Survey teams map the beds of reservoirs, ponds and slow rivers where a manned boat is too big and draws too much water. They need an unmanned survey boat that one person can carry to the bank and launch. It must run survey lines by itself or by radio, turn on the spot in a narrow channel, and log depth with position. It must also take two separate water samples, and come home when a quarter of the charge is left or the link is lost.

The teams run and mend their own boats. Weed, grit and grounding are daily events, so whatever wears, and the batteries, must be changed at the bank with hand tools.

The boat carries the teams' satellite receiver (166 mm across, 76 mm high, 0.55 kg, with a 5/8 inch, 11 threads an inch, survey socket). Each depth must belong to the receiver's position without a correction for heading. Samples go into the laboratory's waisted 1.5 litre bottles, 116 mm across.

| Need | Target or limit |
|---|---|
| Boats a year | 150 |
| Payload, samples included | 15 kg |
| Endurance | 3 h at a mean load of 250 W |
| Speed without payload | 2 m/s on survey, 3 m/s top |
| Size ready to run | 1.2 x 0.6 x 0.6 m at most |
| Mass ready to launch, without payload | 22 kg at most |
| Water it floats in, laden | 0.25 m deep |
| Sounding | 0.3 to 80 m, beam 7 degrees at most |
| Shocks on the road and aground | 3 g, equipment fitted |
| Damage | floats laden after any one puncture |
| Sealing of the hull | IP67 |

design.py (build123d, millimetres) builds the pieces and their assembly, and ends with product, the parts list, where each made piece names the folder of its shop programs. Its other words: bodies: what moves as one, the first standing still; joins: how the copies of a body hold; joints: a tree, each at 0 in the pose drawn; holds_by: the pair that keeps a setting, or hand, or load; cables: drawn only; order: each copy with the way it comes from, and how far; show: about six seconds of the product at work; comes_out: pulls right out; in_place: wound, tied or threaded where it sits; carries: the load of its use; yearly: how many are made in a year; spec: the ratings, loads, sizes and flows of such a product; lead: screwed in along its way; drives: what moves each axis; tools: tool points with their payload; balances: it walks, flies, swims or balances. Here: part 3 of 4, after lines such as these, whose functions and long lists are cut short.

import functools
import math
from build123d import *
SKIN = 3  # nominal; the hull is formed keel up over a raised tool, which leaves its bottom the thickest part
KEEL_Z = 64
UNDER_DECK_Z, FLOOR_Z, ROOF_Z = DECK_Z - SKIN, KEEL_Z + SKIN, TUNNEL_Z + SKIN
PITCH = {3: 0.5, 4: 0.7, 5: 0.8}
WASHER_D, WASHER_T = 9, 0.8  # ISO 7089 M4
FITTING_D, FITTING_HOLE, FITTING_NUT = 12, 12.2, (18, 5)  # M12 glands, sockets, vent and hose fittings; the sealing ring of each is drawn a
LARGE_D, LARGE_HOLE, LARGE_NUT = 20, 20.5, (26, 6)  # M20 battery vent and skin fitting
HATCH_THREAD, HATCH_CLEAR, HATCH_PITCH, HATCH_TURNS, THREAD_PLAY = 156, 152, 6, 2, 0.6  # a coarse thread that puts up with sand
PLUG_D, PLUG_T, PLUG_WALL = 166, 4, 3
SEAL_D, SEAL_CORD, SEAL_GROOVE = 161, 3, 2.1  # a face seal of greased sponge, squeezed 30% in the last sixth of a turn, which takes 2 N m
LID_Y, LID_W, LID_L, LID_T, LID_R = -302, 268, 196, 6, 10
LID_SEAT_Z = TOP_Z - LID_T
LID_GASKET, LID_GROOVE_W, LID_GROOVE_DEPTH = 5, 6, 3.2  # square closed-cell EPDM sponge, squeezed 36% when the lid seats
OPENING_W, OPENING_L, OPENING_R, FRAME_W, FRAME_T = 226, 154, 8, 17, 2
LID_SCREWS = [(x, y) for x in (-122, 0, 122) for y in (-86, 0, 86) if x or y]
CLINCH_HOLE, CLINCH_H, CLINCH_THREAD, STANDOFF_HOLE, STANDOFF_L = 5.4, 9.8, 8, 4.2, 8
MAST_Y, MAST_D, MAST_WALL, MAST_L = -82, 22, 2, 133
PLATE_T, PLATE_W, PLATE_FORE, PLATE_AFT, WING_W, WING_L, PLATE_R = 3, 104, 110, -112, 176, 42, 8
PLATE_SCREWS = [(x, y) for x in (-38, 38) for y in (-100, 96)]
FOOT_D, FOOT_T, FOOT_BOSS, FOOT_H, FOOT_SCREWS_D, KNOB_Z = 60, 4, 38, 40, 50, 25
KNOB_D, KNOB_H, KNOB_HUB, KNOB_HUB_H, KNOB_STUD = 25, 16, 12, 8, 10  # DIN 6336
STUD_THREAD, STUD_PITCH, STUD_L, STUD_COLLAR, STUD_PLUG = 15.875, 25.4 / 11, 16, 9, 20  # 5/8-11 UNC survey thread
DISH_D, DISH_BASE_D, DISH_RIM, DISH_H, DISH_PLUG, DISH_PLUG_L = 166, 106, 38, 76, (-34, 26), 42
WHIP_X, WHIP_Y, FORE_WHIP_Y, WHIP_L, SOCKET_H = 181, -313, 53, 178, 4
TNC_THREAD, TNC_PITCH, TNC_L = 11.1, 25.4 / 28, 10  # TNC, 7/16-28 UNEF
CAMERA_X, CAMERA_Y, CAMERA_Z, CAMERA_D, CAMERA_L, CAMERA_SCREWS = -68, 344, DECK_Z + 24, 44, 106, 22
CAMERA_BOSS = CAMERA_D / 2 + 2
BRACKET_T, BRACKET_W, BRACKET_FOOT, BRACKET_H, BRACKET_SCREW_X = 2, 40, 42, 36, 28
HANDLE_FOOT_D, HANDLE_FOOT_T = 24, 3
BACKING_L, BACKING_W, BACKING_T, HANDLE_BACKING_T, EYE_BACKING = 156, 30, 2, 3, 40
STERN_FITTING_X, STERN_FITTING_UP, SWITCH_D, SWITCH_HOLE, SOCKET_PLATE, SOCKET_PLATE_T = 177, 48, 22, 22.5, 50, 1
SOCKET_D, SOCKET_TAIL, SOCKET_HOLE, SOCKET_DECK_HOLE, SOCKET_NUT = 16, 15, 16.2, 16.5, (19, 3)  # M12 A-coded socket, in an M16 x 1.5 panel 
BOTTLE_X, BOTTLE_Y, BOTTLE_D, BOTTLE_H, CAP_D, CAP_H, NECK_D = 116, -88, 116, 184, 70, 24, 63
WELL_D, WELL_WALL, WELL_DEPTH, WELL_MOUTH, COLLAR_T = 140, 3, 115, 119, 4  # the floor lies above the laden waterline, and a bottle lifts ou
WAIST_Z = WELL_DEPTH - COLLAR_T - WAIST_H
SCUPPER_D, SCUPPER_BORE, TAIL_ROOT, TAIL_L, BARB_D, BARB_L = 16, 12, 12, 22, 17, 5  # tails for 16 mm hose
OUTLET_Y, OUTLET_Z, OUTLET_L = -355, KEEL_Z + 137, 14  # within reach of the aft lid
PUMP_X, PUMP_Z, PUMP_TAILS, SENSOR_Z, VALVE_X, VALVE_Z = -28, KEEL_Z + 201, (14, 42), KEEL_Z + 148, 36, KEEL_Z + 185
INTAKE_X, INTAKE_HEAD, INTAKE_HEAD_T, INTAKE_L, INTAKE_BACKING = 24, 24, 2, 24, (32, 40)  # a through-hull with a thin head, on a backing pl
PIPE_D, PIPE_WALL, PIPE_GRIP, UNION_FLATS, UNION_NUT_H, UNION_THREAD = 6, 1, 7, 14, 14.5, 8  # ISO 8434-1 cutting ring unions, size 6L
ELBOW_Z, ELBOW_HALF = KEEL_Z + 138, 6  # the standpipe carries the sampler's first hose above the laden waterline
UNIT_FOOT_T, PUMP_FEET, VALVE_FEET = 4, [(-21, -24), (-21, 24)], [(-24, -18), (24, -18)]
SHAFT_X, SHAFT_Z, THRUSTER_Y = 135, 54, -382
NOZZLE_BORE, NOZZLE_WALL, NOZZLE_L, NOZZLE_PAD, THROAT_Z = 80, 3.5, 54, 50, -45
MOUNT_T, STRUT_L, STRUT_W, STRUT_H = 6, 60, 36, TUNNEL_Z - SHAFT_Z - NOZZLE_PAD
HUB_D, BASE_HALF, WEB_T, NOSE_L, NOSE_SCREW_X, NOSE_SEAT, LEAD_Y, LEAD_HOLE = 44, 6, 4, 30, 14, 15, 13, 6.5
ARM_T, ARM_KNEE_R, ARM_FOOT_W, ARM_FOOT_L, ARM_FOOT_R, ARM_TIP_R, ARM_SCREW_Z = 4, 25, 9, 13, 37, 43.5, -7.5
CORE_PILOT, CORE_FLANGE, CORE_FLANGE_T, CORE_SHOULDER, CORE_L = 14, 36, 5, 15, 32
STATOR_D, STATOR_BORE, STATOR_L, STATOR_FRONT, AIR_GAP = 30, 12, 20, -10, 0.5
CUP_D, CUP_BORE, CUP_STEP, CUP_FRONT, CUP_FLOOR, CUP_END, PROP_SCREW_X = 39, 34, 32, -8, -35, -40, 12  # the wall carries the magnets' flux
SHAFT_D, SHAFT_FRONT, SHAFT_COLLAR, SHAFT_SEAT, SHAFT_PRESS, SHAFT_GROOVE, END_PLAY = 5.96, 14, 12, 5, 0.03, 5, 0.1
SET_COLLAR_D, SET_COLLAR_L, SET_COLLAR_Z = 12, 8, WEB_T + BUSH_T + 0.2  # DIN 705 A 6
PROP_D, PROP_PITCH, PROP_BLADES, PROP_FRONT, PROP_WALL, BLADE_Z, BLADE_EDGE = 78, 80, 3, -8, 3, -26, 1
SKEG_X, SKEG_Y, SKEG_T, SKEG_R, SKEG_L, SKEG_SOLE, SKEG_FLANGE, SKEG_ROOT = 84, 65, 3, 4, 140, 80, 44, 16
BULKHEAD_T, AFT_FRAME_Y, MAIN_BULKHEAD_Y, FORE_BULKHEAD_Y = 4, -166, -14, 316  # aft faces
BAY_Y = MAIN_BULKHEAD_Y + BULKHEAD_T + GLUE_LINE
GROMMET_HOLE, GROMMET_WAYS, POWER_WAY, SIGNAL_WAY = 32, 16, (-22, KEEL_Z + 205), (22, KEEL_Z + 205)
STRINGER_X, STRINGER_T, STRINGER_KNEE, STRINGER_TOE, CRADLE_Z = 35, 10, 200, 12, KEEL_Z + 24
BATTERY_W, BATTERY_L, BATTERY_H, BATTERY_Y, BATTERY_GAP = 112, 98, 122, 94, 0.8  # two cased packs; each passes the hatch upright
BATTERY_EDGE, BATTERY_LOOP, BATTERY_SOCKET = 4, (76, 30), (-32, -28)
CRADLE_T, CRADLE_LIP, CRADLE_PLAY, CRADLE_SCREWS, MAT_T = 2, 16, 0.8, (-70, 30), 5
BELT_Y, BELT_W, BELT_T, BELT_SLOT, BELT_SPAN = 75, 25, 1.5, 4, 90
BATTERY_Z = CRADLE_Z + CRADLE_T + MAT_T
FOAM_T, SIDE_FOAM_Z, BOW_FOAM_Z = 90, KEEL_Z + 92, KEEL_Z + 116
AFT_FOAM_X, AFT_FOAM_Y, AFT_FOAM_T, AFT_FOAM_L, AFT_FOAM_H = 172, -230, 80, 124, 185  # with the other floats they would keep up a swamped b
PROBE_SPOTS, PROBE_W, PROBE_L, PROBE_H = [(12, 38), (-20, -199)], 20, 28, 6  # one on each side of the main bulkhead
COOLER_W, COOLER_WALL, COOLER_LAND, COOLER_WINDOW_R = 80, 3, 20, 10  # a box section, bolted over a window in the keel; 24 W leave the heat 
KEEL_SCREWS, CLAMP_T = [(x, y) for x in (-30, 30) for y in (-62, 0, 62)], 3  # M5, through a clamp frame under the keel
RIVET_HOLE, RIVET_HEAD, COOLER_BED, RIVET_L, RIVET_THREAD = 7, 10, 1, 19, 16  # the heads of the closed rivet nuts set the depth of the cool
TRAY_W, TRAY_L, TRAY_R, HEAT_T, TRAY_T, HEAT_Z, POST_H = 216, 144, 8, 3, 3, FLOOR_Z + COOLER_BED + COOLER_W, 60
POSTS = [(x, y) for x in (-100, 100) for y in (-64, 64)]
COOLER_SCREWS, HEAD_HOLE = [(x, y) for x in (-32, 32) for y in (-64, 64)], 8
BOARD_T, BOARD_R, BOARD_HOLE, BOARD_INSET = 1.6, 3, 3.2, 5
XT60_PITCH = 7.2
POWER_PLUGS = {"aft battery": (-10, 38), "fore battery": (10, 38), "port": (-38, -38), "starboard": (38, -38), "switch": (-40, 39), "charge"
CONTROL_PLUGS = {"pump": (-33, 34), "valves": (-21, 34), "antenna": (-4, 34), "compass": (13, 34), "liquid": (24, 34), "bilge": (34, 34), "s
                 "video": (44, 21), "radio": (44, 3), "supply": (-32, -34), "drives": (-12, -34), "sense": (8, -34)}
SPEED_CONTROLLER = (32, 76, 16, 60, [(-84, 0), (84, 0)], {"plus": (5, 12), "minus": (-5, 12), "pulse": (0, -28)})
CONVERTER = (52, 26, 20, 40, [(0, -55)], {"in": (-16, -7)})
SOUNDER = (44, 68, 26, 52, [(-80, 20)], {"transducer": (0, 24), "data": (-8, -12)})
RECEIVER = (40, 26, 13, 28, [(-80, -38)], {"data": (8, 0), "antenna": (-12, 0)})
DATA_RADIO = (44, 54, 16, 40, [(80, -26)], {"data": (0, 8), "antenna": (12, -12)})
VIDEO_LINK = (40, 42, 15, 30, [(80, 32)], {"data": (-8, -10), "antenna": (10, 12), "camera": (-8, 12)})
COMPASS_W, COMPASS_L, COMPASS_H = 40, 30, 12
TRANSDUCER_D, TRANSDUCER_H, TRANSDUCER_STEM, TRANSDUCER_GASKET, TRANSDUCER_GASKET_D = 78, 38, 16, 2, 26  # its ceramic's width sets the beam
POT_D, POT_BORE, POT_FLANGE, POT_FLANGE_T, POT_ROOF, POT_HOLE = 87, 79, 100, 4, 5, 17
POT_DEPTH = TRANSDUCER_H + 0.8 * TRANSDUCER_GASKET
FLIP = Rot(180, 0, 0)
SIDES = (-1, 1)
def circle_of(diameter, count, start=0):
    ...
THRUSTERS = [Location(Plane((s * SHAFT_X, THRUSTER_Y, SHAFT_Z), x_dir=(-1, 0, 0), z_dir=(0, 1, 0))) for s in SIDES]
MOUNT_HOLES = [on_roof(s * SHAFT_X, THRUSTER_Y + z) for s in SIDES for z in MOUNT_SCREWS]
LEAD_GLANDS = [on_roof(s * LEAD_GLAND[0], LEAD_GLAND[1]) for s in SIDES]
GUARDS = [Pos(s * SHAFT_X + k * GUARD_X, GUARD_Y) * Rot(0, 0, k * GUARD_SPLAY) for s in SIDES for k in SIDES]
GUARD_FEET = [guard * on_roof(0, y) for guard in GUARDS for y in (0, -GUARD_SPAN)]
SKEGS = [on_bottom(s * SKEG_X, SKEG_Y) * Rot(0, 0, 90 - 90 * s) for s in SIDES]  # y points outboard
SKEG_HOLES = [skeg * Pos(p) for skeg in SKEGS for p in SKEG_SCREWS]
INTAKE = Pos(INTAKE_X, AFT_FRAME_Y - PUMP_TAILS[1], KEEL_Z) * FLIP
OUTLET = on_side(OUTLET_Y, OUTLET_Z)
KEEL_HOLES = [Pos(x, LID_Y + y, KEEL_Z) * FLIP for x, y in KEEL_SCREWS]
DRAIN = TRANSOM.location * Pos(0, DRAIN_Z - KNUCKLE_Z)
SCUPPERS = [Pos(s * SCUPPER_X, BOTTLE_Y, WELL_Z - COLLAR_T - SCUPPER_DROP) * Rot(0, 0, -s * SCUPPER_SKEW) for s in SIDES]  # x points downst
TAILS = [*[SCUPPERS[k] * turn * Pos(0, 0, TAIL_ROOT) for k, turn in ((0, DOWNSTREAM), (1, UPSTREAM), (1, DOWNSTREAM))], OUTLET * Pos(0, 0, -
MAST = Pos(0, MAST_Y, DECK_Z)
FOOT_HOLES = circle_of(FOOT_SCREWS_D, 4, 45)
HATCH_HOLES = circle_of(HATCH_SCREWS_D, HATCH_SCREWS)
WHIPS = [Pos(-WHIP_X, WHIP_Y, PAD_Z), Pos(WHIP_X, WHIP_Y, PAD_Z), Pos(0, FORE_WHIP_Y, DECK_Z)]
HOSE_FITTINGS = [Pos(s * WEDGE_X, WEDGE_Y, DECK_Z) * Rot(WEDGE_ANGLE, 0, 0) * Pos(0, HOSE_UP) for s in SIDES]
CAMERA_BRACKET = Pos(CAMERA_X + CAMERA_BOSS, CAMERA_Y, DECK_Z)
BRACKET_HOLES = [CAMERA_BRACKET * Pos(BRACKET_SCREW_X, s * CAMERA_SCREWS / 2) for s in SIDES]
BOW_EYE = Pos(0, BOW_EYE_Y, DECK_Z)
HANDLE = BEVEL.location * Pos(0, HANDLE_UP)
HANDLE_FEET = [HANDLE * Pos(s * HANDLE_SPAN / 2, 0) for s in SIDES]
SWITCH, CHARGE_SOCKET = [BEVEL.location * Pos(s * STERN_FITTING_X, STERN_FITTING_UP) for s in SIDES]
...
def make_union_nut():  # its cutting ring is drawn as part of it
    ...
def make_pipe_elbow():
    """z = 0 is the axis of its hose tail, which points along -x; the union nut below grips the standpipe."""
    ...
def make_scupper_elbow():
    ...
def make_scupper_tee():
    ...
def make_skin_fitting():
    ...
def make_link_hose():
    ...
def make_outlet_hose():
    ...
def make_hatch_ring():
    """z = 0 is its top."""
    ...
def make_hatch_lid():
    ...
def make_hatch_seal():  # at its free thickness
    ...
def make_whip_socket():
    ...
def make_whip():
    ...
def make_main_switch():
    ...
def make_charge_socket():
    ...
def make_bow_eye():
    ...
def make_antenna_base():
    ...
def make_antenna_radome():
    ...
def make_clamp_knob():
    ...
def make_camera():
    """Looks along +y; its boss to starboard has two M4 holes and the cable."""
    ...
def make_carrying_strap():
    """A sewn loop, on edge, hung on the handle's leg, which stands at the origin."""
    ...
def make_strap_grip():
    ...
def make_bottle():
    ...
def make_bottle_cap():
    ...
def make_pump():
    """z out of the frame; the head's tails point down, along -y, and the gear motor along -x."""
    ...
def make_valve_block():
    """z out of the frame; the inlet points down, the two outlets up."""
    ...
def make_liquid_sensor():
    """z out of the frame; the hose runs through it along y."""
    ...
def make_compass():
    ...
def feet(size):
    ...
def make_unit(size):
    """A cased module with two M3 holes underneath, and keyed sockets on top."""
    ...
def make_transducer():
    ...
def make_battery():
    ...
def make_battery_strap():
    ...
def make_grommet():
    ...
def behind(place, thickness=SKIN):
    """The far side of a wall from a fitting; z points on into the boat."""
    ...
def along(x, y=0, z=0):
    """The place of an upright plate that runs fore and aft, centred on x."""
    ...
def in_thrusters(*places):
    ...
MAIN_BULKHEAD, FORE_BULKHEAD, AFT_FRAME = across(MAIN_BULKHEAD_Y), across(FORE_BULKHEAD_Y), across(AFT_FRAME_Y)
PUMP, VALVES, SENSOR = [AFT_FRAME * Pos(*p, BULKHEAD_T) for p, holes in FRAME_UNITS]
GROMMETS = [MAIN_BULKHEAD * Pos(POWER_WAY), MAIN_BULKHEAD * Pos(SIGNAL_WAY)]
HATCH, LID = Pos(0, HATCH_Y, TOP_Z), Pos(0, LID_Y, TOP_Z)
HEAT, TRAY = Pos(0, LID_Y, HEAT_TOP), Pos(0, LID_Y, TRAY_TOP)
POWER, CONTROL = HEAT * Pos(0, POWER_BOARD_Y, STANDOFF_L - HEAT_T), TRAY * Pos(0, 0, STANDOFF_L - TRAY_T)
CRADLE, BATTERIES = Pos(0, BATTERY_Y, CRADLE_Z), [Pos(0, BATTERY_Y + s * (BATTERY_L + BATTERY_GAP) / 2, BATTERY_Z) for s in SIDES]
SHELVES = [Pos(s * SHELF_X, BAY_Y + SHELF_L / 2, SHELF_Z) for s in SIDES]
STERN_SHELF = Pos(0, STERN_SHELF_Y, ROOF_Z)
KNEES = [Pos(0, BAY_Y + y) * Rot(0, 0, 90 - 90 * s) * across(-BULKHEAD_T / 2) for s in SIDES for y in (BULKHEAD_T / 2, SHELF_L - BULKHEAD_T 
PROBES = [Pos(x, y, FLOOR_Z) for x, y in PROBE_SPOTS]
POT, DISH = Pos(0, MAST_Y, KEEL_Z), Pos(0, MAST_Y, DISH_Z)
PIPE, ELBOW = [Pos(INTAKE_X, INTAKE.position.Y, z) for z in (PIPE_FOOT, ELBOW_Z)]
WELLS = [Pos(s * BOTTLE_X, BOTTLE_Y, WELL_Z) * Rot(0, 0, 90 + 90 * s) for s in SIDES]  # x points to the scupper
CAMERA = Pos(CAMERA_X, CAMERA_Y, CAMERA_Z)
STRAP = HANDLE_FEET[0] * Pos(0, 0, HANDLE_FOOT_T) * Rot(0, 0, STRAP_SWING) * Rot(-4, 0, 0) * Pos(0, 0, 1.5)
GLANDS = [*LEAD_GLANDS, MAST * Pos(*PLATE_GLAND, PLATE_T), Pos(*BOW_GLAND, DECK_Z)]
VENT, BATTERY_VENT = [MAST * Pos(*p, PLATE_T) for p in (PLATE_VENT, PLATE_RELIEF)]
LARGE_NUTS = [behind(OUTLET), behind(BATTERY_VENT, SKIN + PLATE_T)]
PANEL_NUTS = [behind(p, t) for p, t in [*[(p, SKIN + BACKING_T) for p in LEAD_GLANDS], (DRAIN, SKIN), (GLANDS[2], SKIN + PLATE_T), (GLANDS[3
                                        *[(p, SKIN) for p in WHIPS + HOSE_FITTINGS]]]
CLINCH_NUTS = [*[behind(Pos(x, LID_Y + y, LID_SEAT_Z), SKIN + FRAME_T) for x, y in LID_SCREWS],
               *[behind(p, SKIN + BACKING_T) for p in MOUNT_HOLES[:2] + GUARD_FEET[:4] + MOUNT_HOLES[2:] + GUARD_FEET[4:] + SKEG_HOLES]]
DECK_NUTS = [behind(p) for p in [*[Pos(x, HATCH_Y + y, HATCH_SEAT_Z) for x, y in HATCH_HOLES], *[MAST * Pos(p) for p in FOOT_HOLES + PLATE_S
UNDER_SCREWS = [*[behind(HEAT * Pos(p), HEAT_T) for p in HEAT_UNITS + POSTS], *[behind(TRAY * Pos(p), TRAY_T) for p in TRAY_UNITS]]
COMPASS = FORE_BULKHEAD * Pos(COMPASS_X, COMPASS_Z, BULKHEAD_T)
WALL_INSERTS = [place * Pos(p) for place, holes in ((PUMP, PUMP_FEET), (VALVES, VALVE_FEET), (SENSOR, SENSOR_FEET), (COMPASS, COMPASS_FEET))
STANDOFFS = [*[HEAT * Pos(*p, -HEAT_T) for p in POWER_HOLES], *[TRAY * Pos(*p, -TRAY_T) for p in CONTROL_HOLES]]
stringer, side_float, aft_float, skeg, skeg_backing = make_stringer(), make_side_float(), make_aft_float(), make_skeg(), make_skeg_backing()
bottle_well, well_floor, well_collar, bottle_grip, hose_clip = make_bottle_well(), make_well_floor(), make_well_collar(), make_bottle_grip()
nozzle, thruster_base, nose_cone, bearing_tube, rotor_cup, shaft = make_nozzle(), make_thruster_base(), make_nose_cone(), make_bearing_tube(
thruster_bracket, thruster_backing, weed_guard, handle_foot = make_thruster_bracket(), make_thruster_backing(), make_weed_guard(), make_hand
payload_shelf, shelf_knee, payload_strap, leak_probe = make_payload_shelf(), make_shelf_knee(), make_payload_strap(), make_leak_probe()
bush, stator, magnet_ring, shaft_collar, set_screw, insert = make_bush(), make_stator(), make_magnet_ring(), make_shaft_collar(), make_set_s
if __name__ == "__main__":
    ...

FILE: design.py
    gland, panel_nut, whip_socket, whip, hose_fitting, grommet = make_gland(), make_panel_nut(), make_whip_socket(), make_whip(), make_hose_fitting(), make_grommet()
    bottle, bottle_cap, battery, speed_controller = make_bottle(), make_bottle_cap(), make_battery(), make_unit(SPEED_CONTROLLER)
    post, standoff, clinch_nut, tapping_screw, cap_screw = make_post(), make_board_standoff(), make_clinch_nut(), make_tapping_screw(), make_cap_screw(20)
    button_3x8, button_4x8, button_4x12, button_4x14, button_4x18, button_5x20 = [make_button_screw(*size) for size in ((3, 8), (4, 8), (4, 12), (4, 14), (4, 18), (5, 20))]
    sunk_3x8, sunk_3x10, sunk_4x16 = [make_countersunk_screw(*size) for size in ((3, 8), (3, 10), (4, 16))]
    lock_nut_4, washer_4, rivet_nut, large_nut = make_lock_nut(4), make_washer(), make_rivet_nut(), make_panel_nut(LARGE_D, *LARGE_NUT)
    assembly = Compound(children=[
        Location() * make_hull(),  # Hull-1
        Location() * make_deck(),  # Deck-1
        MAIN_BULKHEAD * make_main_bulkhead(),  # Main bulkhead-1
        FORE_BULKHEAD * make_fore_bulkhead(),  # Fore bulkhead-1
        *[along(s * STRINGER_X) * stringer for s in SIDES],  # Stringer
        AFT_FRAME * make_aft_frame(),  # Aft frame-1
        Pos(0, LID_Y, HEAT_Z) * make_keel_cooler(),  # Keel cooler-1
        *[behind(p) * rivet_nut for p in KEEL_HOLES],  # Rivet nut
        Pos(0, LID_Y, FLOOR_Z) * make_cooler_bed(),  # Cooler bed-1
        Pos(0, LID_Y, KEEL_Z - CLAMP_T) * make_cooler_clamp(),  # Cooler clamp-1
        *[p * Pos(0, 0, CLAMP_T) * button_5x20 for p in KEEL_HOLES],  # Keel screw
        *[p * payload_shelf for p in SHELVES],  # Payload shelf
        *[p * shelf_knee for p in KNEES],  # Shelf knee
        STERN_SHELF * make_stern_shelf(),  # Stern shelf-1
        *[p * payload_strap for p in [*SHELVES, STERN_SHELF]],  # Payload strap
        *[p * leak_probe for p in PROBES],  # Leak probe
        Pos(0, FORE_BULKHEAD_Y, SIDE_FOAM_Z + FOAM_T) * Rot(0, 180, 0) * side_float,  # Side float-1
        Pos(0, FORE_BULKHEAD_Y, SIDE_FOAM_Z) * side_float,  # Side float-2
        Pos(0, FORE_BULKHEAD_Y + BULKHEAD_T, BOW_FOAM_Z) * make_bow_float(),  # Bow float-1
        *[Location(Plane((s * AFT_FOAM_X - AFT_FOAM_T / 2, AFT_FOAM_Y, UNDER_DECK_Z), x_dir=(0, 1, 0), z_dir=(1, 0, 0))) * aft_float for s in SIDES],  # Aft float
        *[p * skeg for p in SKEGS],  # Skeg
        *[p * Pos(0, SKEG_BACKING_Y, -SKIN - BACKING_T) * skeg_backing for p in SKEGS],  # Skeg backing
        *[p * Pos(0, 0, SKEG_T) * button_4x14 for p in SKEG_HOLES],  # Skeg screw
        *[p * grommet for p in GROMMETS],  # Grommet
        *[p * nozzle for p in THRUSTERS],  # Nozzle
        *[p * thruster_base for p in THRUSTERS],  # Thruster base
        *[p * nose_cone for p in THRUSTERS],  # Nose cone
        *[p * bearing_tube for p in THRUSTERS],  # Bearing tube
        *[p * bush for p in in_thrusters(Pos(0, 0, WEB_T), Pos(0, 0, -CORE_L) * FLIP)],  # Bush
        *[p * stator for p in THRUSTERS],  # Motor stator
        *[p * magnet_ring for p in THRUSTERS],  # Motor rotor
        *[p * rotor_cup for p in THRUSTERS],  # Rotor cup
        *[p * shaft for p in THRUSTERS],  # Propeller shaft
        *[p * shaft_collar for p in in_thrusters(Pos(0, 0, SET_COLLAR_Z))],  # Shaft collar
        *[p * set_screw for p in in_thrusters(Pos(SHAFT_GROOVE / 2 + 4, 0, SET_SCREW_Z) * Rot(0, 90, 0))],  # Collar screw
        THRUSTERS[0] * make_port_propeller(),  # Port propeller-1
        THRUSTERS[1] * make_starboard_propeller(),  # Starboard propeller-1
        *[p * button_3x8 for p in in_thrusters(*[Pos(s * PROP_SCREW_X, 0, CUP_END - PROP_WALL) * FLIP for s in SIDES])],  # Hub screw
        *[p * cap_screw for p in in_thrusters(*[Pos(s * NOSE_SCREW_X, 0, NOSE_SEAT) for s in SIDES])],  # Nose screw
        *[p * insert for p in in_thrusters(*[a * Pos(0, 0, ARM_TIP_R) for a in ARMS], *[h * Pos(0, 0, NOZZLE_PAD) for h in PAD_HOLES]) + WALL_INSERTS],  # Insert
        *[p * sunk_3x8 for p in in_thrusters(*[a * Pos(0, 0, ARM_HEAD_R) for a in ARMS])],  # Nozzle screw
        *[p * thruster_bracket for p in THRUSTERS],  # Thruster bracket
        *[p * sunk_3x10 for p in in_thrusters(*[h * Pos(0, 0, NOZZLE_PAD + MOUNT_T) for h in PAD_HOLES])],  # Pad screw
        *[Pos(s * SHAFT_X, 0, ROOF_Z + BACKING_T * (s < 0)) * Rot(0, 90 - 90 * s, 0) * thruster_backing for s in SIDES],  # Thruster backing
        *[p * Pos(0, 0, MOUNT_T) * sunk_4x16 for p in MOUNT_HOLES],  # Mount screw
        *[p * weed_guard for p in GUARDS],  # Weed guard
        *[p * Pos(0, 0, GUARD_FLAT_T) * button_4x12 for p in GUARD_FEET],  # Guard screw
        POT * make_transducer_well(),  # Transducer well-1
        POT * make_transducer(),  # Transducer-1
        POT * Pos(0, 0, TRANSDUCER_H) * make_transducer_gasket(),  # Transducer gasket-1
        POT * Pos(0, 0, POT_DEPTH + POT_ROOF) * make_panel_nut(TRANSDUCER_STEM, 24),  # Transducer nut-1
        *[p * gland for p in GLANDS],  # Cable gland
        INTAKE * make_intake(),  # Intake-1
        behind(INTAKE) * make_intake_backing(),  # Intake backing-1
        behind(INTAKE, SKIN + BACKING_T) * make_panel_nut(),  # Intake nut-1
        behind(INTAKE, INTAKE_L - UNION_THREAD) * make_union_nut(),  # Union nut-1
        PIPE * make_standpipe(),  # Standpipe-1
        ELBOW * make_pipe_elbow(),  # Pipe elbow-1
        DRAIN * make_drain_plug(),  # Drain plug-1
        VENT * make_vent(),  # Vent-1
        BATTERY_VENT * make_battery_vent(),  # Battery vent-1
        *[p * panel_nut for p in PANEL_NUTS],  # Panel nut
        *[p * large_nut for p in LARGE_NUTS],  # Panel nut M20
        CRADLE * make_battery_tray(),  # Battery tray-1

        CRADLE * Pos(0, 0, CRADLE_T) * make_battery_mat(),  # Battery mat-1
        *[CRADLE * Pos(*p, CRADLE_T) * tapping_screw for p in CRADLE_HOLES],  # Tray screw
        *[p * battery for p in BATTERIES],  # Battery
        Pos(0, BATTERY_Y + BELT_Y, BATTERY_Z) * make_battery_strap(),  # Battery strap-1
        HEAT * Pos(0, 0, -HEAT_T) * make_heat_plate(),  # Heat plate-1
        *[HEAT * Pos(p) * button_4x8 for p in COOLER_SCREWS],  # Cooler screw
        TRAY * Pos(0, 0, -TRAY_T) * make_electronics_tray(),  # Electronics tray-1
        *[HEAT * Pos(p) * post for p in POSTS],  # Tray post
        *[TRAY * Pos(p) * button_3x8 for p in POSTS],  # Post screw
        *[HEAT * Pos(p) * speed_controller for p in SPEED_CONTROLLER[4]],  # Speed controller
        HEAT * Pos(CONVERTER[4][0]) * make_unit(CONVERTER),  # Converter-1
        TRAY * Pos(SOUNDER[4][0]) * make_unit(SOUNDER),  # Echo sounder-1
        TRAY * Pos(RECEIVER[4][0]) * make_unit(RECEIVER),  # Control receiver-1
        TRAY * Pos(DATA_RADIO[4][0]) * make_unit(DATA_RADIO),  # Data radio-1
        TRAY * Pos(VIDEO_LINK[4][0]) * make_unit(VIDEO_LINK),  # Video transmitter-1
        *[p * button_3x8 for p in UNDER_SCREWS + [place * Pos(0, 0, UNIT_FOOT_T) for place in WALL_INSERTS]],  # Unit screw
        POWER * make_power_board(),  # Power board-1
        CONTROL * make_control_board(),  # Control board-1
        *[p * standoff for p in STANDOFFS],  # Board standoff
        *[p * Pos(0, 0, STANDOFF_L + BOARD_T) * button_3x8 for p in STANDOFFS],  # Board screw
        COMPASS * make_compass(),  # Compass-1
        PUMP * make_pump(),  # Sampling pump-1
        VALVES * make_valve_block(),  # Valve block-1
        SENSOR * make_liquid_sensor(),  # Liquid sensor-1
        *[p * hose_fitting for p in HOSE_FITTINGS],  # Hose fitting
        *[p * bottle_well for p in WELLS],  # Bottle well
        *[p * Pos(0, 0, -COLLAR_T) * well_floor for p in WELLS],  # Well floor
        *[p * Pos(0, 0, WELL_DEPTH - COLLAR_T) * well_collar for p in WELLS],  # Well collar
        *[p * Pos(0, 0, WAIST_Z) * bottle_grip for p in WELLS],  # Bottle grip
        SCUPPERS[0] * make_scupper_elbow(),  # Scupper elbow-1
        SCUPPERS[1] * make_scupper_tee(),  # Scupper tee-1
        OUTLET * make_skin_fitting(),  # Skin fitting-1
        Location() * make_link_hose(),  # Link hose-1
        Location() * make_outlet_hose(),  # Outlet hose-1
        *[p * Pos(0, 0, (TAIL_L - BARB_L) / 2) * hose_clip for p in TAILS],  # Hose clip
        *[p * bottle for p in WELLS],  # Sample bottle
        *[p * bottle_cap for p in WELLS],  # Bottle cap
        HATCH * make_hatch_ring(),  # Hatch ring-1
        *[HATCH * Pos(p) * sunk_4x16 for p in HATCH_HOLES],  # Hatch screw
        HATCH * make_hatch_lid(),  # Hatch lid-1
        HATCH * Pos(0, 0, SEAL_GROOVE - PLUG_T - SEAL_CORD) * make_hatch_seal(),  # Hatch seal-1
        LID * Pos(0, 0, -LID_T) * make_aft_lid(),  # Aft lid-1
        Pos(0, LID_Y, LID_SEAT_Z + (LID_GROOVE_DEPTH - LID_GASKET) / 2) * make_lid_gasket(),  # Lid gasket-1
        Pos(0, LID_Y, LID_SEAT_Z - SKIN - FRAME_T) * make_nut_frame(),  # Nut frame-1
        *[p * clinch_nut for p in CLINCH_NUTS],  # Clinch nut
        *[LID * Pos(p) * sunk_4x16 for p in LID_SCREWS],  # Lid screw
        MAST * make_mast_plate(),  # Mast plate-1
        MAST * Pos(0, 0, PLATE_T) * make_mast_foot(),  # Mast foot-1
        *[MAST * Pos(*p, PLATE_T + FOOT_T) * button_4x18 for p in FOOT_HOLES],  # Foot screw
        *[p * button_4x14 for p in [*[MAST * Pos(*h, PLATE_T) for h in PLATE_SCREWS], *[h * Pos(0, 0, BRACKET_T) for h in BRACKET_HOLES]]],  # Deck screw
        *[p * washer_4 for p in DECK_NUTS],  # Washer M4
        *[p * Pos(0, 0, WASHER_T) * lock_nut_4 for p in DECK_NUTS],  # Lock nut M4
        MAST * Pos(0, 0, PLATE_T + FOOT_T) * make_mast_tube(),  # Mast tube-1
        DISH * Pos(0, 0, -STUD_COLLAR) * make_mast_stud(),  # Mast stud-1
        MAST * Pos(-MAST_D / 2 - KNOB_STUD, 0, PLATE_T + KNOB_Z) * Rot(0, -90, 0) * make_clamp_knob(),  # Clamp knob-1
        DISH * make_antenna_base(),  # Satellite antenna-1
        DISH * make_antenna_radome(),  # Antenna radome-1
        *[p * whip_socket for p in WHIPS],  # Whip socket
        *[p * Pos(0, 0, SOCKET_H) * whip for p in WHIPS],  # Whip antenna
        CAMERA * make_camera(),  # Camera-1
        CAMERA_BRACKET * make_camera_bracket(),  # Camera bracket-1
        *[CAMERA * Pos(CAMERA_BOSS + BRACKET_T, s * CAMERA_SCREWS / 2) * Rot(0, 90, 0) * button_4x8 for s in SIDES],  # Camera screw
        BOW_EYE * make_bow_eye(),  # Bow eye-1
        behind(BOW_EYE) * make_eye_backing(),  # Eye backing-1
        behind(BOW_EYE, SKIN + BACKING_T) * make_lock_nut(5),  # Lock nut M5-1
        HANDLE * Pos(0, 0, HANDLE_FOOT_T) * make_stern_handle(),  # Stern handle-1
        *[p * handle_foot for p in HANDLE_FEET],  # Handle foot
        behind(HANDLE) * make_handle_backing(),  # Handle backing-1
        *[behind(p, SKIN + HANDLE_BACKING_T) * button_5x20 for p in HANDLE_FEET],  # Handle screw
        STRAP * make_carrying_strap(),  # Carrying strap-1
        STRAP * make_strap_grip(),  # Strap grip-1
        SWITCH * make_main_switch(),  # Main switch-1
        behind(SWITCH) * make_panel_nut(SWITCH_D, 25),  # Switch nut-1
        CHARGE_SOCKET * make_socket_plate(),  # Socket plate-1
        CHARGE_SOCKET * Pos(0, 0, SOCKET_PLATE_T) * make_charge_socket(),  # Charge socket-1
        behind(CHARGE_SOCKET) * make_panel_nut(SOCKET_D, *SOCKET_NUT),  # Socket nut-1
    ])


def made(name, material, finish, **more):
    return name, {"folder": name.lower().replace(" ", "_"), "material": material, "finish": finish, **more}


def bought(name, sold_as, material, finish, grams, *threads, **more):
    return name, {"bought": sold_as, "material": material, "finish": finish, "grams": grams, **({"threads": list(threads)} if threads else {}), **more}


def stainless(name, size):
    return name, {"bought": size, "material": "stainless steel 316", "finish": "stainless steel"}


def locked(name, size):
    return stainless(name, f"{size}, with nylon patch")


def thread(male, d, pitch, start, end):
    return {"male": male, "d": d, "pitch": pitch, "from": [0, 0, start] if isinstance(start, (int, float)) else list(start), "to": [0, 0, end] if isinstance(end, (int, float)) else list(end)}


def tapped_feet(holes):
    return [thread(False, 3, PITCH[3], (x, y, 0), (x, y, 8)) for x, y in holes]


def unit(name, sold_as, finish, grams, size):
    return bought(name, sold_as, "ABS" if "plastic" in finish else "aluminium", finish, grams, *tapped_feet(feet(size)))


def copies(name, first, last=None):
    return [f"{name}-{n}" for n in range(first, (last or first) + 1)]


def way(place):
    """The z axis of a place."""
    return [round(v, 4) for v in place.z_axis.direction]


def put(names, side=None, travel=40):
    return {"put": [names] if isinstance(names, str) else names, **({"from": list(side), "travel": travel} if side else {})}


def each(name, first, places, travel=30):
    """One step for each copy, along the z axis of its place."""
    return [put(f"{name}-{first + k}", way(place), travel) for k, place in enumerate(places)]


ABOVE, BELOW, AHEAD, ASTERN, PORT, STARBOARD = (0, 0, 1), (0, 0, -1), (0, 1, 0), (0, -1, 0), (-1, 0, 0), (1, 0, 0)
PROPELLERS = {1: "Port propeller-1", 2: "Starboard propeller-1"}


def thruster_steps(n):
    arms, two, four = [THRUSTERS[n - 1] * arm for arm in ARMS], (2 * n - 1, 2 * n), (4 * n - 3, 4 * n)
    return [{"group": f"motor {n}", "steps": [put(f"Bearing tube-{n}"), put(f"Bush-{two[0]}", AHEAD), put(f"Bush-{two[1]}", ASTERN), put(f"Motor stator-{n}", ASTERN)]},
            {"group": f"rotor {n}", "steps": [put(f"Rotor cup-{n}"), put(f"Propeller shaft-{n}", AHEAD, 60), put(f"Motor rotor-{n}", AHEAD, 60)]},
            {"group": f"nozzle {n}", "steps": [put(f"Nozzle-{n}"), put(copies("Insert", 8 * n - 3, 8 * n), ABOVE, 15)]},
            {"group": f"thruster {n}", "steps": [
                put(f"Thruster base-{n}"), *each("Insert", 8 * n - 7, arms, 15), put(f"@motor {n}", ASTERN), put(f"@rotor {n}", ASTERN, 70),
                put(f"Shaft collar-{n}", AHEAD), put(f"Collar screw-{n}", way(arms[0])), put(f"Nose cone-{n}", AHEAD), put(copies("Nose screw", *two), AHEAD, 50),
                put(f"@nozzle {n}", ASTERN, 70), *each("Nozzle screw", four[0], arms), put(f"Thruster bracket-{n}", ABOVE), put(copies("Pad screw", *four), ABOVE)]},
            {"group": f"thruster backing {n}", "steps": [put(f"Thruster backing-{n}"), put(copies("Clinch nut", 6 * n + 3, 6 * n + 8), ABOVE)]}]


def side_steps(n):
    inboard = [-v for v in way(SKEGS[n - 1])]
    return [{"group": f"well {n}", "steps": [put(f"Bottle well-{n}"), put(f"Well collar-{n}", ABOVE), put(f"Bottle grip-{n}", BELOW, 130), put(f"Well floor-{n}", BELOW),
                                             put(("Scupper elbow-1", "Scupper tee-1")[n - 1], BELOW)]},
            {"group": f"skeg backing {n}", "steps": [put(f"Skeg backing-{n}"), put(copies("Clinch nut", 4 * n + 17, 4 * n + 20), inboard)]},
            {"group": f"shelf {n}", "steps": [put(f"Payload shelf-{n}"), put(copies("Shelf knee", 2 * n - 1, 2 * n), BELOW), {"put": [f"Payload strap-{n}"], "in_place": "threaded"}]}]


def lead(d, finish, start, *rest):
    """A cable from (point, heading) through plain points, or points with a heading, to (point, heading)."""
    stops = [(Vector(s[0]), Vector(s[1])) if len(s) == 2 else (Vector(s), None) for s in (start, *rest)]
    ways = [heading or (stops[k + 1][0] - p).normalized() + (p - stops[k - 1][0]).normalized() for k, (p, heading) in enumerate(stops)]
    return {"d": d, "finish": finish, "through": [["boat", [round(v, 1) for v in p], [round(v, 3) for v in w.normalized()]] for (p, heading), w in zip(stops, ways)]}


def spot(place, x=0, y=0, z=0):
    return tuple((place * Pos(x, y, z)).position)


def aboard(x, y, height):
    """A point by its height above the keel."""
    return x, y, KEEL_Z + height


def power_plug(name, heading=BELOW, pole=0):
    return spot(POWER, POWER_PLUGS[name][0] + pole * XT60_PITCH / 2, POWER_PLUGS[name][1], BOARD_T), heading


def control_plug(name, heading=BELOW, aside=0):
    return spot(CONTROL, CONTROL_PLUGS[name][0] + aside, CONTROL_PLUGS[name][1], BOARD_T), heading


def socket_of(plate_place, size, name, heading=BELOW, copy=0):
    return spot(plate_place * Pos(size[4][copy]), *size[5][name], size[2]), heading


def through_bulkhead(centre, k, heading=ASTERN):
    """Through a grommet's way; they are counted from the top one, to port first."""
    x, z = circle_of(GROMMET_WAYS, 5, 90)[k]
    return [((centre[0] + x, MAIN_BULKHEAD_Y + y, centre[1] + z), heading) for y in (BULKHEAD_T + 6, -6)[::-heading[1]]]


def inward(place, depth):
    return spot(place, z=-depth), [-v for v in way(place)]


def outward(place, height):
    return spot(place, z=height), way(place)


BLACK, RED, GREY, HOSE = "black rubber", "red rubber", "grey rubber", "#ece8e8 plastic"


def drive_leads(k, s):
    name, gland = ("port", "starboard")[k], LEAD_GLANDS[k]
    return [*[lead(4, colour, power_plug(name, ABOVE, pole), aboard(s * 58 + pole * 4, -312, 126 + pole * s * 3), socket_of(HEAT, SPEED_CONTROLLER, socket, copy=k))
              for pole, socket, colour in ((1, "plus", RED), (-1, "minus", BLACK))],
            lead(2.5, GREY, control_plug("drives", ABOVE, s * 2), aboard(s * 18 - 12, -360, 180), aboard(s * 46, -392, 147), aboard(s * 72, -360, 124), socket_of(HEAT, SPEED_CONTROLLER, "pulse", copy=k)),
            lead(6, BLACK, (spot(HEAT, s * 84, -SPEED_CONTROLLER[1] / 2, 8), ASTERN), aboard(s * 90, -384, 98), aboard(s * 126, -392, 110), aboard(s * 150, -352, 110), outward(gland, -16), outward(gland, 21),
                 (spot(THRUSTERS[k], 0, LEAD_Y, 26), ASTERN), (spot(THRUSTERS[k], 0, LEAD_Y, STATOR_FRONT + 3), ASTERN))]


def battery_leads(k):
    """Each pair lies in a loop, long enough to be plugged in with the pack held in the hatch."""
    x, y = BATTERY_SOCKET
    return [lead(4, colour, (spot(BATTERIES[k], x + pole * XT60_PITCH / 2, y, BATTERY_H), ABOVE), aboard(-58 + pole * 3, 50 + 82 * k, 182 + 4 * k), aboard(-68 + 8 * k + pole * 3, 106 + 66 * k, 202 + 6 * k),
                 aboard(-32 + 12 * k + pole * 3, 74 + 56 * k, 218 + 10 * k), *through_bulkhead(POWER_WAY, ways[k]), aboard(12 * k - 16 + pole * 3, -96, 152), aboard(16 * k - 8 + pole * 3, -168, 108),
                 aboard(20 * k - 10 + pole * XT60_PITCH / 2, -202, 108), (aboard(20 * k - 10 + pole * XT60_PITCH / 2, -234, 116), ASTERN),
                 power_plug(("aft battery", "fore battery")[k], pole=pole))
            for pole, colour, ways in ((1, RED, (3, 4)), (-1, BLACK, (2, 0)))]


def sample_hoses(k, s):
    fitting, x = HOSE_FITTINGS[k], VALVE_X + s * 16
    return [lead(6, HOSE, (spot(VALVES, s * 16, 24, 12), ABOVE), (aboard(x, AFT_FRAME_Y + 14, 235), AHEAD), aboard(s * 27 + 12, -84, 230), *through_bulkhead((POWER_WAY, SIGNAL_WAY)[k], 3 * k + 1, AHEAD),
                 aboard(s * 52, 36, 200), aboard(s * 94, 48, 208), outward(fitting, -25)),
            lead(6, HOSE, outward(fitting, 16), aboard(s * 110, -4, 338), aboard(s * 113, -42, 380), aboard(s * 115, -78, 368), (spot(WELLS[k], z=BOTTLE_H + 16), BELOW))]


def signal_way(k, x, height):
    """Through the main bulkhead, between the wells and over the aft frame."""
    return [*through_bulkhead(SIGNAL_WAY, k), aboard(x + 6, -90, height - 20), (aboard(x, AFT_FRAME_Y, height), ASTERN)]


# Supply rails
#   22.2 V: two packs in parallel, 56 A peak together. Each has its own 30 A fuse, and its own 4 mm2 leads and XT60 plugs to the power board: 17 A rated, 28 A peak.
#     Drives: a 30 A fuse, a 40 A relay and a shunt for each speed controller (40 A; 16 A rated, 27 A peak), XT60 plugs, 2.5 mm2 silicone leads.
#     Main switch: behind a 5 A fuse; it feeds the converter, both relay coils and the precharge of each drive, so that off cuts both drives.
#     Precharge: 50 ohm of pulse-proof resistors (4 W) behind a resettable fuse (0.1 A hold, 0.25 A trip). They take 3 W at the most for good; a shorted drive draws 0.47 A, and trips the fuse within 2 s.
#     The relays close only when the operator arms the boat and both drives are precharged; a disarmed drive that stands at the full battery voltage shows a welded contact. Charge socket: 4 A, behind its own 5 A fuse.
#   12 V: converter, 5 A, to the control board; a resettable fuse each for sounder, satellite antenna, data radio, video transmitter with camera, and pump with valves.
#   5 V, 1 A and 3.3 V, 0.3 A: regulators on the control board, behind a diode and a store of their own, for processor, memory card, compass, control receiver and liquid sensor.
# Each motor: three phases from its speed controller, through a gland that its bullet plugs pass one by one; no encoder and no brake. Each speed controller: one pulse lead from the control board.
# Pump: an H-bridge. With one valve open, it draws site water as far as the liquid sensor at its outlet and blows it back to rinse, meters the sample by time from there, and empties the line. Both valves: low-side switches.
# Sounder and satellite antenna: RS232, logged on the card. Compass: I2C. Data radio: serial. Control receiver: pulse train. Leak probes and liquid sensor: an input each.
# No two plugs of different use are alike. A lead is drawn up to its socket without its plug, and a hose up to its clamp
ELBOW_BEND = PUMP_Z - 40 - ELBOW_Z
CABLES = [
    *[cable for k, s in enumerate(SIDES) for cable in battery_leads(k) + drive_leads(k, s) + sample_hoses(k, s)],
    lead(4, BLACK, inward(SWITCH, 30), aboard(-162, -400, 174), aboard(-126, -316, 136), aboard(-78, -262, 129), power_plug("switch")),
    lead(5, BLACK, inward(CHARGE_SOCKET, SOCKET_TAIL - SOCKET_PLATE_T), aboard(156, -400, 170), aboard(110, -342, 140), aboard(72, -272, 134), power_plug("charge")),
    lead(3.5, RED, power_plug("converter", ABOVE), aboard(-12, -344, 125), socket_of(HEAT, CONVERTER, "in")),
    lead(4, RED, (spot(HEAT, -16, CONVERTER[4][0][1] - CONVERTER[1] / 2, 10), ASTERN), aboard(-20, -400, 139), aboard(-29, -364, 189), control_plug("supply")),
    lead(4, GREY, power_plug("sense", ABOVE), aboard(8, -356, 128), aboard(10, -392, 150), aboard(12, -360, 188), control_plug("sense")),
    lead(5, BLACK, (spot(POT, z=TRANSDUCER_H + 16), ABOVE), aboard(-14, -106, 92), aboard(-42, -164, 104), aboard(-60, -212, 140), (aboard(-70, -218, 184), ABOVE), aboard(-75, -238, 204),
         socket_of(TRAY, SOUNDER, "transducer")),
    lead(4, GREY, socket_of(TRAY, SOUNDER, "data", ABOVE), aboard(-68, -292, 196), control_plug("sounder")),
    lead(3, GREY, socket_of(TRAY, RECEIVER, "data", ABOVE), aboard(-58, -327, 181), control_plug("receiver")),
    lead(4, GREY, socket_of(TRAY, DATA_RADIO, "data", ABOVE), aboard(62, -310, 186), control_plug("radio")),
    lead(3, GREY, socket_of(TRAY, VIDEO_LINK, "data", ABOVE), aboard(58, -281, 176), control_plug("video")),
    lead(3, BLACK, inward(WHIPS[0], 13), aboard(-156, -324, 212), aboard(-110, -336, 194), socket_of(TRAY, RECEIVER, "antenna")),
    lead(3, BLACK, inward(WHIPS[1], 13), aboard(156, -324, 212), aboard(110, -336, 196), socket_of(TRAY, DATA_RADIO, "antenna")),
    lead(3, BLACK, inward(WHIPS[2], 13), aboard(8, 36, 218), *signal_way(0, 38, 234), aboard(76, -232, 214), socket_of(TRAY, VIDEO_LINK, "antenna")),
    lead(5, BLACK, (spot(DISH, *DISH_PLUG, -DISH_PLUG_L), BELOW), aboard(-32, -78, 340), aboard(-22, -114, 339), aboard(6, -142, 340), aboard(46, -160, 324), inward(GLANDS[2], -22), inward(GLANDS[2], 15),
         aboard(52, -204, 220), aboard(6, -246, 214), control_plug("antenna")),
    lead(3.5, BLACK, (spot(CAMERA, CAMERA_BOSS, -31), STARBOARD), aboard(-4, 330, 288), aboard(16, 354, 293), inward(GLANDS[3], -22), inward(GLANDS[3], 14), aboard(32, 350, 216),
         (aboard(48, FORE_BULKHEAD_Y, 208), ASTERN), aboard(108, 220, 200), aboard(98, 100, 192), aboard(48, 40, 186), *signal_way(3, 33, 224), aboard(58, -230, 198), socket_of(TRAY, VIDEO_LINK, "camera")),
    lead(4, GREY, (spot(COMPASS, 0, 0, COMPASS_H), ASTERN), aboard(104, 220, 208), aboard(90, 100, 198), aboard(40, 44, 192), *signal_way(1, 0, 228), aboard(8, -236, 200), control_plug("compass")),
    lead(2.5, GREY, (spot(PROBES[0], 0, -PROBE_L / 2, PROBE_H / 2), ASTERN), *[(aboard(26, BAY_Y + 2.6, height), ABOVE) for height in (24, 148)], aboard(22, 12, 176),
         *signal_way(2, 7, 222), aboard(28, -240, 198), control_plug("bilge", aside=-1.5)),
    lead(2.5, GREY, (spot(PROBES[1], 0, 0, PROBE_H), ABOVE), aboard(-4, -216, 46), aboard(38, -222, 96), aboard(44, -225, 160), aboard(40, -246, 184), control_plug("bilge", aside=1.5)),
    lead(2.5, GREY, (spot(SENSOR, 8, 0, PUMP_TAILS[0]), STARBOARD), aboard(0, -200, 158), aboard(14, -246, 184), control_plug("liquid")),
    lead(3, RED, (spot(PUMP, -66, 0, 46.5), ASTERN), aboard(-70, -236, 218), aboard(-40, -262, 196), control_plug("pump")),
    lead(3, RED, (spot(VALVES, -16, 0, 54), ASTERN), aboard(-6, -250, 186), control_plug("valves")),
    lead(6, HOSE, (spot(ELBOW, -ELBOW_HALF - 12), PORT), (spot(PUMP, ELBOW_BEND, -40 - ELBOW_BEND, PUMP_TAILS[1]), PORT), (spot(PUMP, 0, -40, PUMP_TAILS[1]), ABOVE)),
    lead(6, HOSE, (spot(PUMP, 0, -40, PUMP_TAILS[0]), BELOW), (spot(SENSOR, 0, -6, PUMP_TAILS[0]), BELOW), (aboard(PUMP_X + 25, AFT_FRAME_Y - PUMP_TAILS[0], 117), STARBOARD),
         (spot(VALVES, 0, -24, 12), ABOVE)),
]

ORANGE, WHITE, NYLON, ABS_GREY, BLACK_COAT = "#f0501e plastic", "white plastic", "black plastic", "light grey plastic", "black paint"
M12 = thread(True, FITTING_D, 1.5, 0, -13)
MOTOR = "brushless outrunner motor kit 30 x 20, 12 slots, 14 poles of N38SH, coated for water, 24 V 300 W, 0.6 N m, 250 rpm/V, sensorless"
ANTENNA = "GNSS satellite antenna and RTK receiver 166 mm, 12 V 3 W, RS232, IP67"
SAMPLE_BOTTLE = "wide-mouth sample bottle 1.5 l, waisted, with vented filling cap"
DECK_PLATE_LID = "screw-in lid for 6 inch deck plate, white, with greased face seal of closed-cell silicone sponge"
WEBBING = "carrying strap, sewn webbing loop with rubber grip"
HATCH_OPEN = 360 * (HATCH_TURNS + 1)


product = {
    "name": "Unmanned survey boat",
    "yearly": 150,
    "pieces": dict([
        made("Hull", "ASA", ORANGE), made("Deck", "ASA", ORANGE), made("Skeg", "aluminium 5052-H32", "#f0501e paint"),
        *[made(name, "ABS", ABS_GREY) for name in ("Main bulkhead", "Fore bulkhead", "Aft frame", "Stringer", "Payload shelf", "Stern shelf", "Shelf knee", "Transducer well", "Bottle well",
                                                   "Well floor", "Well collar")],
        made("Side float", "foam", "white foam"), made("Bow float", "foam", "white foam"), made("Aft float", "foam", "white foam"), made("Lid gasket", "foam", "black foam"), made("Bottle grip", "foam", "black foam"),
        made("Nozzle", "PA6-GF30", NYLON), *[made(name, "PA12", NYLON) for name in ("Thruster base", "Nose cone", "Port propeller", "Starboard propeller", "Thruster bracket")],
        made("Bearing tube", "stainless steel 316", "stainless steel"), made("Rotor cup", "stainless steel 430", "stainless steel"), made("Propeller shaft", "stainless steel 316", "stainless steel"),
        *[made(name, "stainless steel 316", "stainless steel") for name in ("Weed guard", "Standpipe", "Handle foot")], made("Keel cooler", "aluminium 6063-T6", "aluminium"),
        *[made(name, "aluminium 5052-H32", "aluminium") for name in ("Battery tray", "Heat plate", "Electronics tray", "Nut frame", "Handle backing", "Eye backing", "Thruster backing", "Skeg backing",
                                                                       "Intake backing", "Cooler clamp")],
        *[made(name, "rubber EPDM", BLACK) for name in ("Transducer gasket", "Battery mat")],
        made("Power board", "FR4", "green"), made("Control board", "FR4", "green"),
        bought("Hatch ring", "ring of 6 inch screw-in deck plate, white, 152 clear", "ASA", WHITE, 85),
        bought("Hatch lid", DECK_PLATE_LID, "ASA", WHITE, 125), bought("Hatch seal", DECK_PLATE_LID, "foam", "grey foam", 2),
        made("Aft lid", "ASA", WHITE), made("Socket plate", "ASA", WHITE),
        made("Mast plate", "aluminium 5052-H32", "#77737a paint"), made("Mast foot", "aluminium 6061-T6", BLACK_COAT),
        made("Mast tube", "aluminium 6061-T6", BLACK_COAT), made("Mast stud", "aluminium 6061-T6", BLACK_COAT),
        made("Camera bracket", "aluminium 5052-H32", BLACK_COAT), made("Stern handle", "stainless steel 316", "#f07850 paint"),
        bought("Motor stator", MOTOR, "copper and electrical steel", "dark green epoxy", 78), bought("Motor rotor", MOTOR, "neodymium magnet", "nickel", 22),
        bought("Bush", "flanged plain bush 6 x 8 x 6, flange 12, plastic, for running under water", "PPS with solid lubricant", "dark grey plastic", 0.3),
        bought("Shaft collar", "shaft collar DIN 705 A 6, stainless", "stainless steel 316", "stainless steel", 5, thread(False, 4, PITCH[4], (3, 0, 4), (6, 0, 4))),
        bought("Battery", "lithium polymer battery 22.2 V 23 Ah 511 Wh in a hard case with lifting loop, 30 A fuse, protection for parallel use, balancer and thermistor, XT60 socket", "lithium polymer", "blue plastic", 2630),
        *[bought(name, "hook-and-loop cinch strap 25 x 600", "fabric", "black fabric", 16) for name in ("Battery strap", "Payload strap")],
        unit("Speed controller", "brushless speed controller 40 A, 6S, reversible, aluminium case", BLACK_COAT, 70, SPEED_CONTROLLER),
        unit("Converter", "DC converter 24 V to 12 V 5 A", "aluminium", 55, CONVERTER),
        unit("Echo sounder", "single-beam echo sounder module 200 kHz, 0.2 to 100 m, 12 V 6 W, RS232", "blue paint", 130, SOUNDER),
        unit("Control receiver", "radio control receiver 2.4 GHz, 5 V 0.3 W, with antenna socket", NYLON, 16, RECEIVER),
        unit("Data radio", "data radio 900 MHz, 12 V 3 W, with antenna socket", "aluminium", 55, DATA_RADIO),
        unit("Video transmitter", "video transmitter 5.8 GHz, 12 V 3 W, with antenna socket", "red paint", 35, VIDEO_LINK),
        bought("Compass", "three-axis compass and attitude sensor, 5 V, I2C", "ABS", NYLON, 20),
        bought("Transducer", "echo sounder transducer 200 kHz, 74 mm ceramic, 6 degree beam, M16 stem", "polyurethane", NYLON, 500, thread(True, TRANSDUCER_STEM, 1.5, TRANSDUCER_H, TRANSDUCER_H + 16)),
        bought("Transducer nut", "lock nut M16 x 1.5, nylon", "PA6", NYLON, 2, thread(False, TRANSDUCER_STEM, 1.5, 0, FITTING_NUT[1])),
        bought("Satellite antenna", ANTENNA, "ASA", "#a39ba3 plastic", 420, thread(False, STUD_THREAD, STUD_PITCH, 0, STUD_L + 3)), bought("Antenna radome", ANTENNA, "ASA", "#e8ee50 plastic", 130),
        bought("Whip antenna", "whip antenna 180 mm, TNC plug, 50 ohm", "TPU", NYLON, 28, thread(False, TNC_THREAD, TNC_PITCH, 0, TNC_L + 1)),
        bought("Whip socket", "TNC bulkhead socket M12, sealed", "nickel-plated brass", "nickel", 18, M12, thread(True, TNC_THREAD, TNC_PITCH, SOCKET_H, SOCKET_H + TNC_L)),
        bought("Camera", "bullet camera 12 V 2 W, IP68", "aluminium", BLACK_COAT, 190,
               *[thread(False, 4, PITCH[4], (CAMERA_BOSS, s * CAMERA_SCREWS / 2, 0), (CAMERA_BOSS - 8, s * CAMERA_SCREWS / 2, 0)) for s in SIDES]),
        bought("Main switch", "panel push button switch 22 mm, latching, 5 A, with sealing boot, IP67", "stainless steel 304", "stainless steel", 38, thread(True, SWITCH_D, 1, 0, -16)),
        bought("Switch nut", "panel nut M22 x 1", "nickel-plated brass", "nickel", 5, thread(False, SWITCH_D, 1, 0, FITTING_NUT[1])),
        bought("Charge socket", "circular connector M12, panel socket, 4 A, with cap, IP67", "PA6", "#6f8fc0 plastic", 12, thread(True, SOCKET_D, 1.5, 0, -SOCKET_TAIL)),
        bought("Socket nut", "panel nut M16 x 1.5", "nickel-plated brass", "nickel", 3, thread(False, SOCKET_D, 1.5, 0, SOCKET_NUT[1])),
        bought("Cable gland", "cable gland M12 x 1.5, long thread, cable 3.5 to 7 mm, nylon, IP68, with sealing ring", "PA6", NYLON, 5, M12),
        bought("Vent", "membrane vent plug M12 x 1.5, IP68, with sealing ring", "PA6", WHITE, 4, M12),
        bought("Battery vent", "battery enclosure vent M20 x 1.5: membrane 4 l/min at 7 kPa, relief valve that opens at 4 kPa, IP67, with sealing ring", "PA6", "#77737a plastic", 9, thread(True, LARGE_D, 1.5, 0, -15)),
        bought("Drain plug", "transom drain plug M12 with socket and sealing ring", "PA6", NYLON, 5, M12),
        bought("Intake", "flush through-hull M12 x 1.5 with strainer face and a 6L union end, stainless, with sealing ring", "stainless steel 316", "stainless steel", 22, thread(True, FITTING_D, 1.5, 0, -INTAKE_L)),
        bought("Intake nut", "lock nut M12 x 1.5, stainless", "stainless steel 316", "stainless steel", 6, thread(False, FITTING_D, 1.5, 0, FITTING_NUT[1])),
        bought("Union nut", "union nut 6L, M12 x 1.5, with cutting ring clamp for 6 mm tube, stainless", "stainless steel 316", "stainless steel", 11, thread(False, FITTING_D, 1.5, 0, UNION_THREAD + 1)),
        bought("Pipe elbow", "elbow union, cutting ring clamp for 6 mm tube to a tail with clamp nut for 4 x 6 hose, stainless", "stainless steel 316", "stainless steel", 32),
        *[bought(f"Scupper {kind}", f"flanged drain {kind}, 16 mm spigot to {tails} for 16 mm hose", "ABS", WHITE, grams) for kind, tails, grams in (("elbow", "a tail", 11), ("tee", "two tails", 13))],
        bought("Skin fitting", "through-hull skin fitting M20 x 1.5 with a tail for 16 mm hose, with sealing ring", "PA6-GF30", NYLON, 9, thread(True, LARGE_D, 1.5, 0, -OUTLET_L)),
        *[bought(name, "scupper hose 16 x 20 with wire helix, cut to length", "rubber EPDM", BLACK, grams) for name, grams in (("Link hose", 15), ("Outlet hose", 52))],
        bought("Hose clip", "worm-drive hose clip 12 to 22, band 9, DIN 3017, stainless", "stainless steel 316", "stainless steel", 10),
        bought("Hose fitting", "bulkhead hose union M12 for 4 mm hose, with clamp nuts and sealing ring", "PP", WHITE, 5, M12),
        bought("Panel nut", "lock nut M12 x 1.5, nylon", "PA6", NYLON, 1, thread(False, FITTING_D, 1.5, 0, FITTING_NUT[1])),
        bought("Panel nut M20", "lock nut M20 x 1.5, nylon", "PA6", NYLON, 2, thread(False, LARGE_D, 1.5, 0, LARGE_NUT[1])),
        bought("Grommet", "split membrane grommet, five ways 2.5 to 6 mm, for a 32 hole, panel 4, IP67", "rubber EPDM", BLACK, 7),
        bought("Leak probe", "two-electrode water leak probe, potted, 3.3 V", "ABS", NYLON, 3), bought("Liquid sensor", "optical liquid sensor for 6 mm clear hose, 5 V 0.05 W", "ABS", NYLON, 6),
        bought("Sampling pump", "peristaltic pump with reversible gear motor, 12 V 8 W, 0.5 l/min", "PA6", NYLON, 290),
        bought("Valve block", "two solenoid valves on a manifold, 12 V 2.5 W each, closed at rest", "acetal", WHITE, 150),
        bought("Sample bottle", SAMPLE_BOTTLE, "HDPE", "#e6dede plastic", 110),
        bought("Bottle cap", SAMPLE_BOTTLE, "PP", WHITE, 28),

        bought("Carrying strap", WEBBING, "fabric", "black fabric", 12), bought("Strap grip", WEBBING, "rubber", "#e8765a rubber", 10),
        bought("Clamp knob", "star knob 25, M5x10 stainless stud, DIN 6336", "PA6", NYLON, 8, thread(True, 5, PITCH[5], 0, -KNOB_STUD)),
        bought("Bow eye", "eye bolt M5 x 13, stainless, blackened", "stainless steel 316", "black", 12, thread(True, 5, PITCH[5], 0, -13)),
        bought("Tray post", "hexagon standoff M3 x 60, female-female, aluminium", "aluminium", "aluminium", 4, thread(False, 3, PITCH[3], 0, 10), thread(False, 3, PITCH[3], POST_H, POST_H - 10)),
        ("Insert", {"bought": "INSERT M3x4"}),
        bought("Clinch nut", "blind self-clinching nut M4, closed end, stainless", "stainless steel 304", "stainless steel", 1.2, thread(False, 4, PITCH[4], -0.9, CLINCH_THREAD)),
        bought("Rivet nut", "blind rivet nut M5, closed end, flat head, knurled, stainless, grip 0.5 to 3", "stainless steel 316", "stainless steel", 3.5,
               thread(False, 5, PITCH[5], COOLER_BED + COOLER_WALL + 1, RIVET_THREAD), set=True),
        bought("Cooler bed", "marine polyurethane sealant from a cartridge, for use under water", "polyurethane", BLACK, 8),
        stainless("Board standoff", "STANDOFF M3x8"), locked("Collar screw", "ISO4026 M4x4"), locked("Nose screw", "ISO4762 M3x20"),
        locked("Skeg screw", "ISO7380 M4x14"), locked("Cooler screw", "ISO7380 M4x8"), stainless("Tray screw", "TAPPING 3.5x16"),
        *[locked(name, "ISO7380 M3x8") for name in ("Hub screw", "Post screw", "Board screw", "Unit screw")], locked("Camera screw", "ISO7380 M4x8"), locked("Guard screw", "ISO7380 M4x12"),
        stainless("Deck screw", "ISO7380 M4x14"), stainless("Foot screw", "ISO7380 M4x18"), *[locked(name, "ISO7380 M5x20") for name in ("Handle screw", "Keel screw")],
        locked("Nozzle screw", "ISO10642 M3x8"), locked("Pad screw", "ISO10642 M3x10"),
        locked("Mount screw", "ISO10642 M4x16"), *[stainless(name, "ISO10642 M4x16") for name in ("Hatch screw", "Lid screw")],
        stainless("Lock nut M5", "ISO7040 M5"), stainless("Lock nut M4", "ISO10511 M4"), stainless("Washer M4", "ISO7089 M4"),
    ]),
    "bodies": {
        "boat": ["Hull-1"],
        **{name: [PROPELLERS[n], *[f"{piece}-{n}" for piece in ("Motor rotor", "Rotor cup", "Propeller shaft", "Shaft collar", "Collar screw")], *copies("Hub screw", 2 * n - 1, 2 * n)]
           for n, name in ((1, "port rotor"), (2, "starboard rotor"))},
        "hatch lid": ["Hatch lid-1", "Hatch seal-1"],
    },
    # glue: methacrylate on the shells, elastic polyurethane between metal and plastic and on foam, epoxy in the motors and the mast, self-adhesive on mat and gasket
    "joins": [
        *[[name, "Hull-1", "glue"] for name in ("Deck-1", "Main bulkhead-1", "Fore bulkhead-1", "Aft frame-1", "Transducer well-1", "Intake backing-1", "Stern shelf-1")],
        # The screws carry the cooler and the electronics on it; the 1 mm bed only seals, and shears 15% over 30 K
        *[[name, "Hull-1", "glue"] for name in ("Cooler bed-1", "Cooler clamp-1")], ["Keel cooler-1", "Cooler bed-1", "glue"],
        *[[nut, "Keel cooler-1", "crimp"] for nut in copies("Rivet nut", 1, len(KEEL_SCREWS))],
        *[[f"{name}-{n}", "Hull-1", "glue"] for name in ("Stringer", "Thruster backing", "Skeg backing", "Leak probe") for n in (1, 2)],
        *[[name, "Deck-1", "glue"] for name in ("Main bulkhead-1", "Fore bulkhead-1", "Aft frame-1", "Nut frame-1", "Eye backing-1", "Handle backing-1", "Socket plate-1")],
        *[[f"{name}-{n}", "Deck-1", "glue"] for name in ("Bottle well", "Well collar", "Aft float") for n in (1, 2)],
        *[[f"Shelf knee-{k}", other, "glue"] for k in range(1, 5) for other in ("Hull-1", f"Payload shelf-{(k + 1) // 2}")],
        *[[name, "Fore bulkhead-1", "glue"] for name in ("Side float-1", "Side float-2", "Bow float-1")],
        *[[f"{a}-{n}", f"{b}-{n}", how] for n in (1, 2) for a, b, how in (
            ("Well floor", "Bottle well", "glue"), ("Well collar", "Bottle well", "glue"), ("Bottle grip", "Bottle well", "glue"),
            ("Sample bottle", "Well floor", "rests"), ("Sample bottle", "Bottle grip", "snap"), ("Payload strap", "Payload shelf", "tie"),
            ("Motor stator", "Bearing tube", "glue"), ("Motor rotor", "Rotor cup", "glue"), ("Propeller shaft", "Rotor cup", "press"))],
        *[[f"Bush-{k}", f"Bearing tube-{(k + 1) // 2}", "press"] for k in range(1, 5)],
        *[[f"Insert-{k + 1}", f"{'Nozzle' if k % 8 > 3 else 'Thruster base'}-{k // 8 + 1}", "press"] for k in range(16)],  # knurled, and melted in with a hot tip
        *[[f"Insert-{k}", "Aft frame-1" if k < 23 else "Fore bulkhead-1", "press"] for k in range(17, 25)],  # melted in likewise
        # Clinched: the sheet flows into a serrated ring and an undercut
        *[[f"Clinch nut-{k}", sheet, "press"] for k, sheet in enumerate(["Nut frame-1"] * 8 + [f"{name}-{n}" for name, nuts in (("Thruster backing", 6), ("Skeg backing", 4)) for n in (1, 2) for _ in range(nuts)], 1)],
        *[[grommet, "Main bulkhead-1", "snap"] for grommet in copies("Grommet", 1, 2)],
        ["Scupper elbow-1", "Well floor-1", "glue"], ["Scupper tee-1", "Well floor-2", "glue"],
        *[[hose, other, how] for k, (hose, fitting) in enumerate((("Link hose-1", "Scupper elbow-1"), ("Link hose-1", "Scupper tee-1"), ("Outlet hose-1", "Scupper tee-1"), ("Outlet hose-1", "Skin fitting-1")), 1)
          for other, how in ((fitting, "press"), (f"Hose clip-{k}", "clamp"))],
        ["Standpipe-1", "Union nut-1", "clamp"], ["Standpipe-1", "Pipe elbow-1", "clamp"], ["Payload strap-3", "Stern shelf-1", "tie"],
        *[[f"Board standoff-{k}", "Heat plate-1" if k < 5 else "Electronics tray-1", "press"] for k in range(1, 9)],
        # What is screwed to the deck for good is bedded in polyurethane sealant, and so are its screws; the screws carry the load
        *[[name, "Deck-1", "glue"] for name in ("Hatch ring-1", "Mast plate-1", "Camera bracket-1", "Bow eye-1", "Handle foot-1", "Handle foot-2")], ["Mast foot-1", "Mast plate-1", "glue"],
        *[["Stern handle-1", foot, "glue"] for foot in copies("Handle foot", 1, 2)],
        *[[screw, seat, "glue"] for seat, screws in (("Hatch ring-1", copies("Hatch screw", 1, 6)), ("Mast foot-1", copies("Foot screw", 1, 4)), ("Mast plate-1", copies("Deck screw", 1, 4)),
                                                     ("Camera bracket-1", copies("Deck screw", 5, 6))) for screw in screws],
        # Screwed on over non-setting bedding compound, which seals their screw holes
        *[[name, "Hull-1", "glue"] for name in copies("Thruster bracket", 1, 2) + copies("Weed guard", 1, 4) + copies("Skeg", 1, 2)],
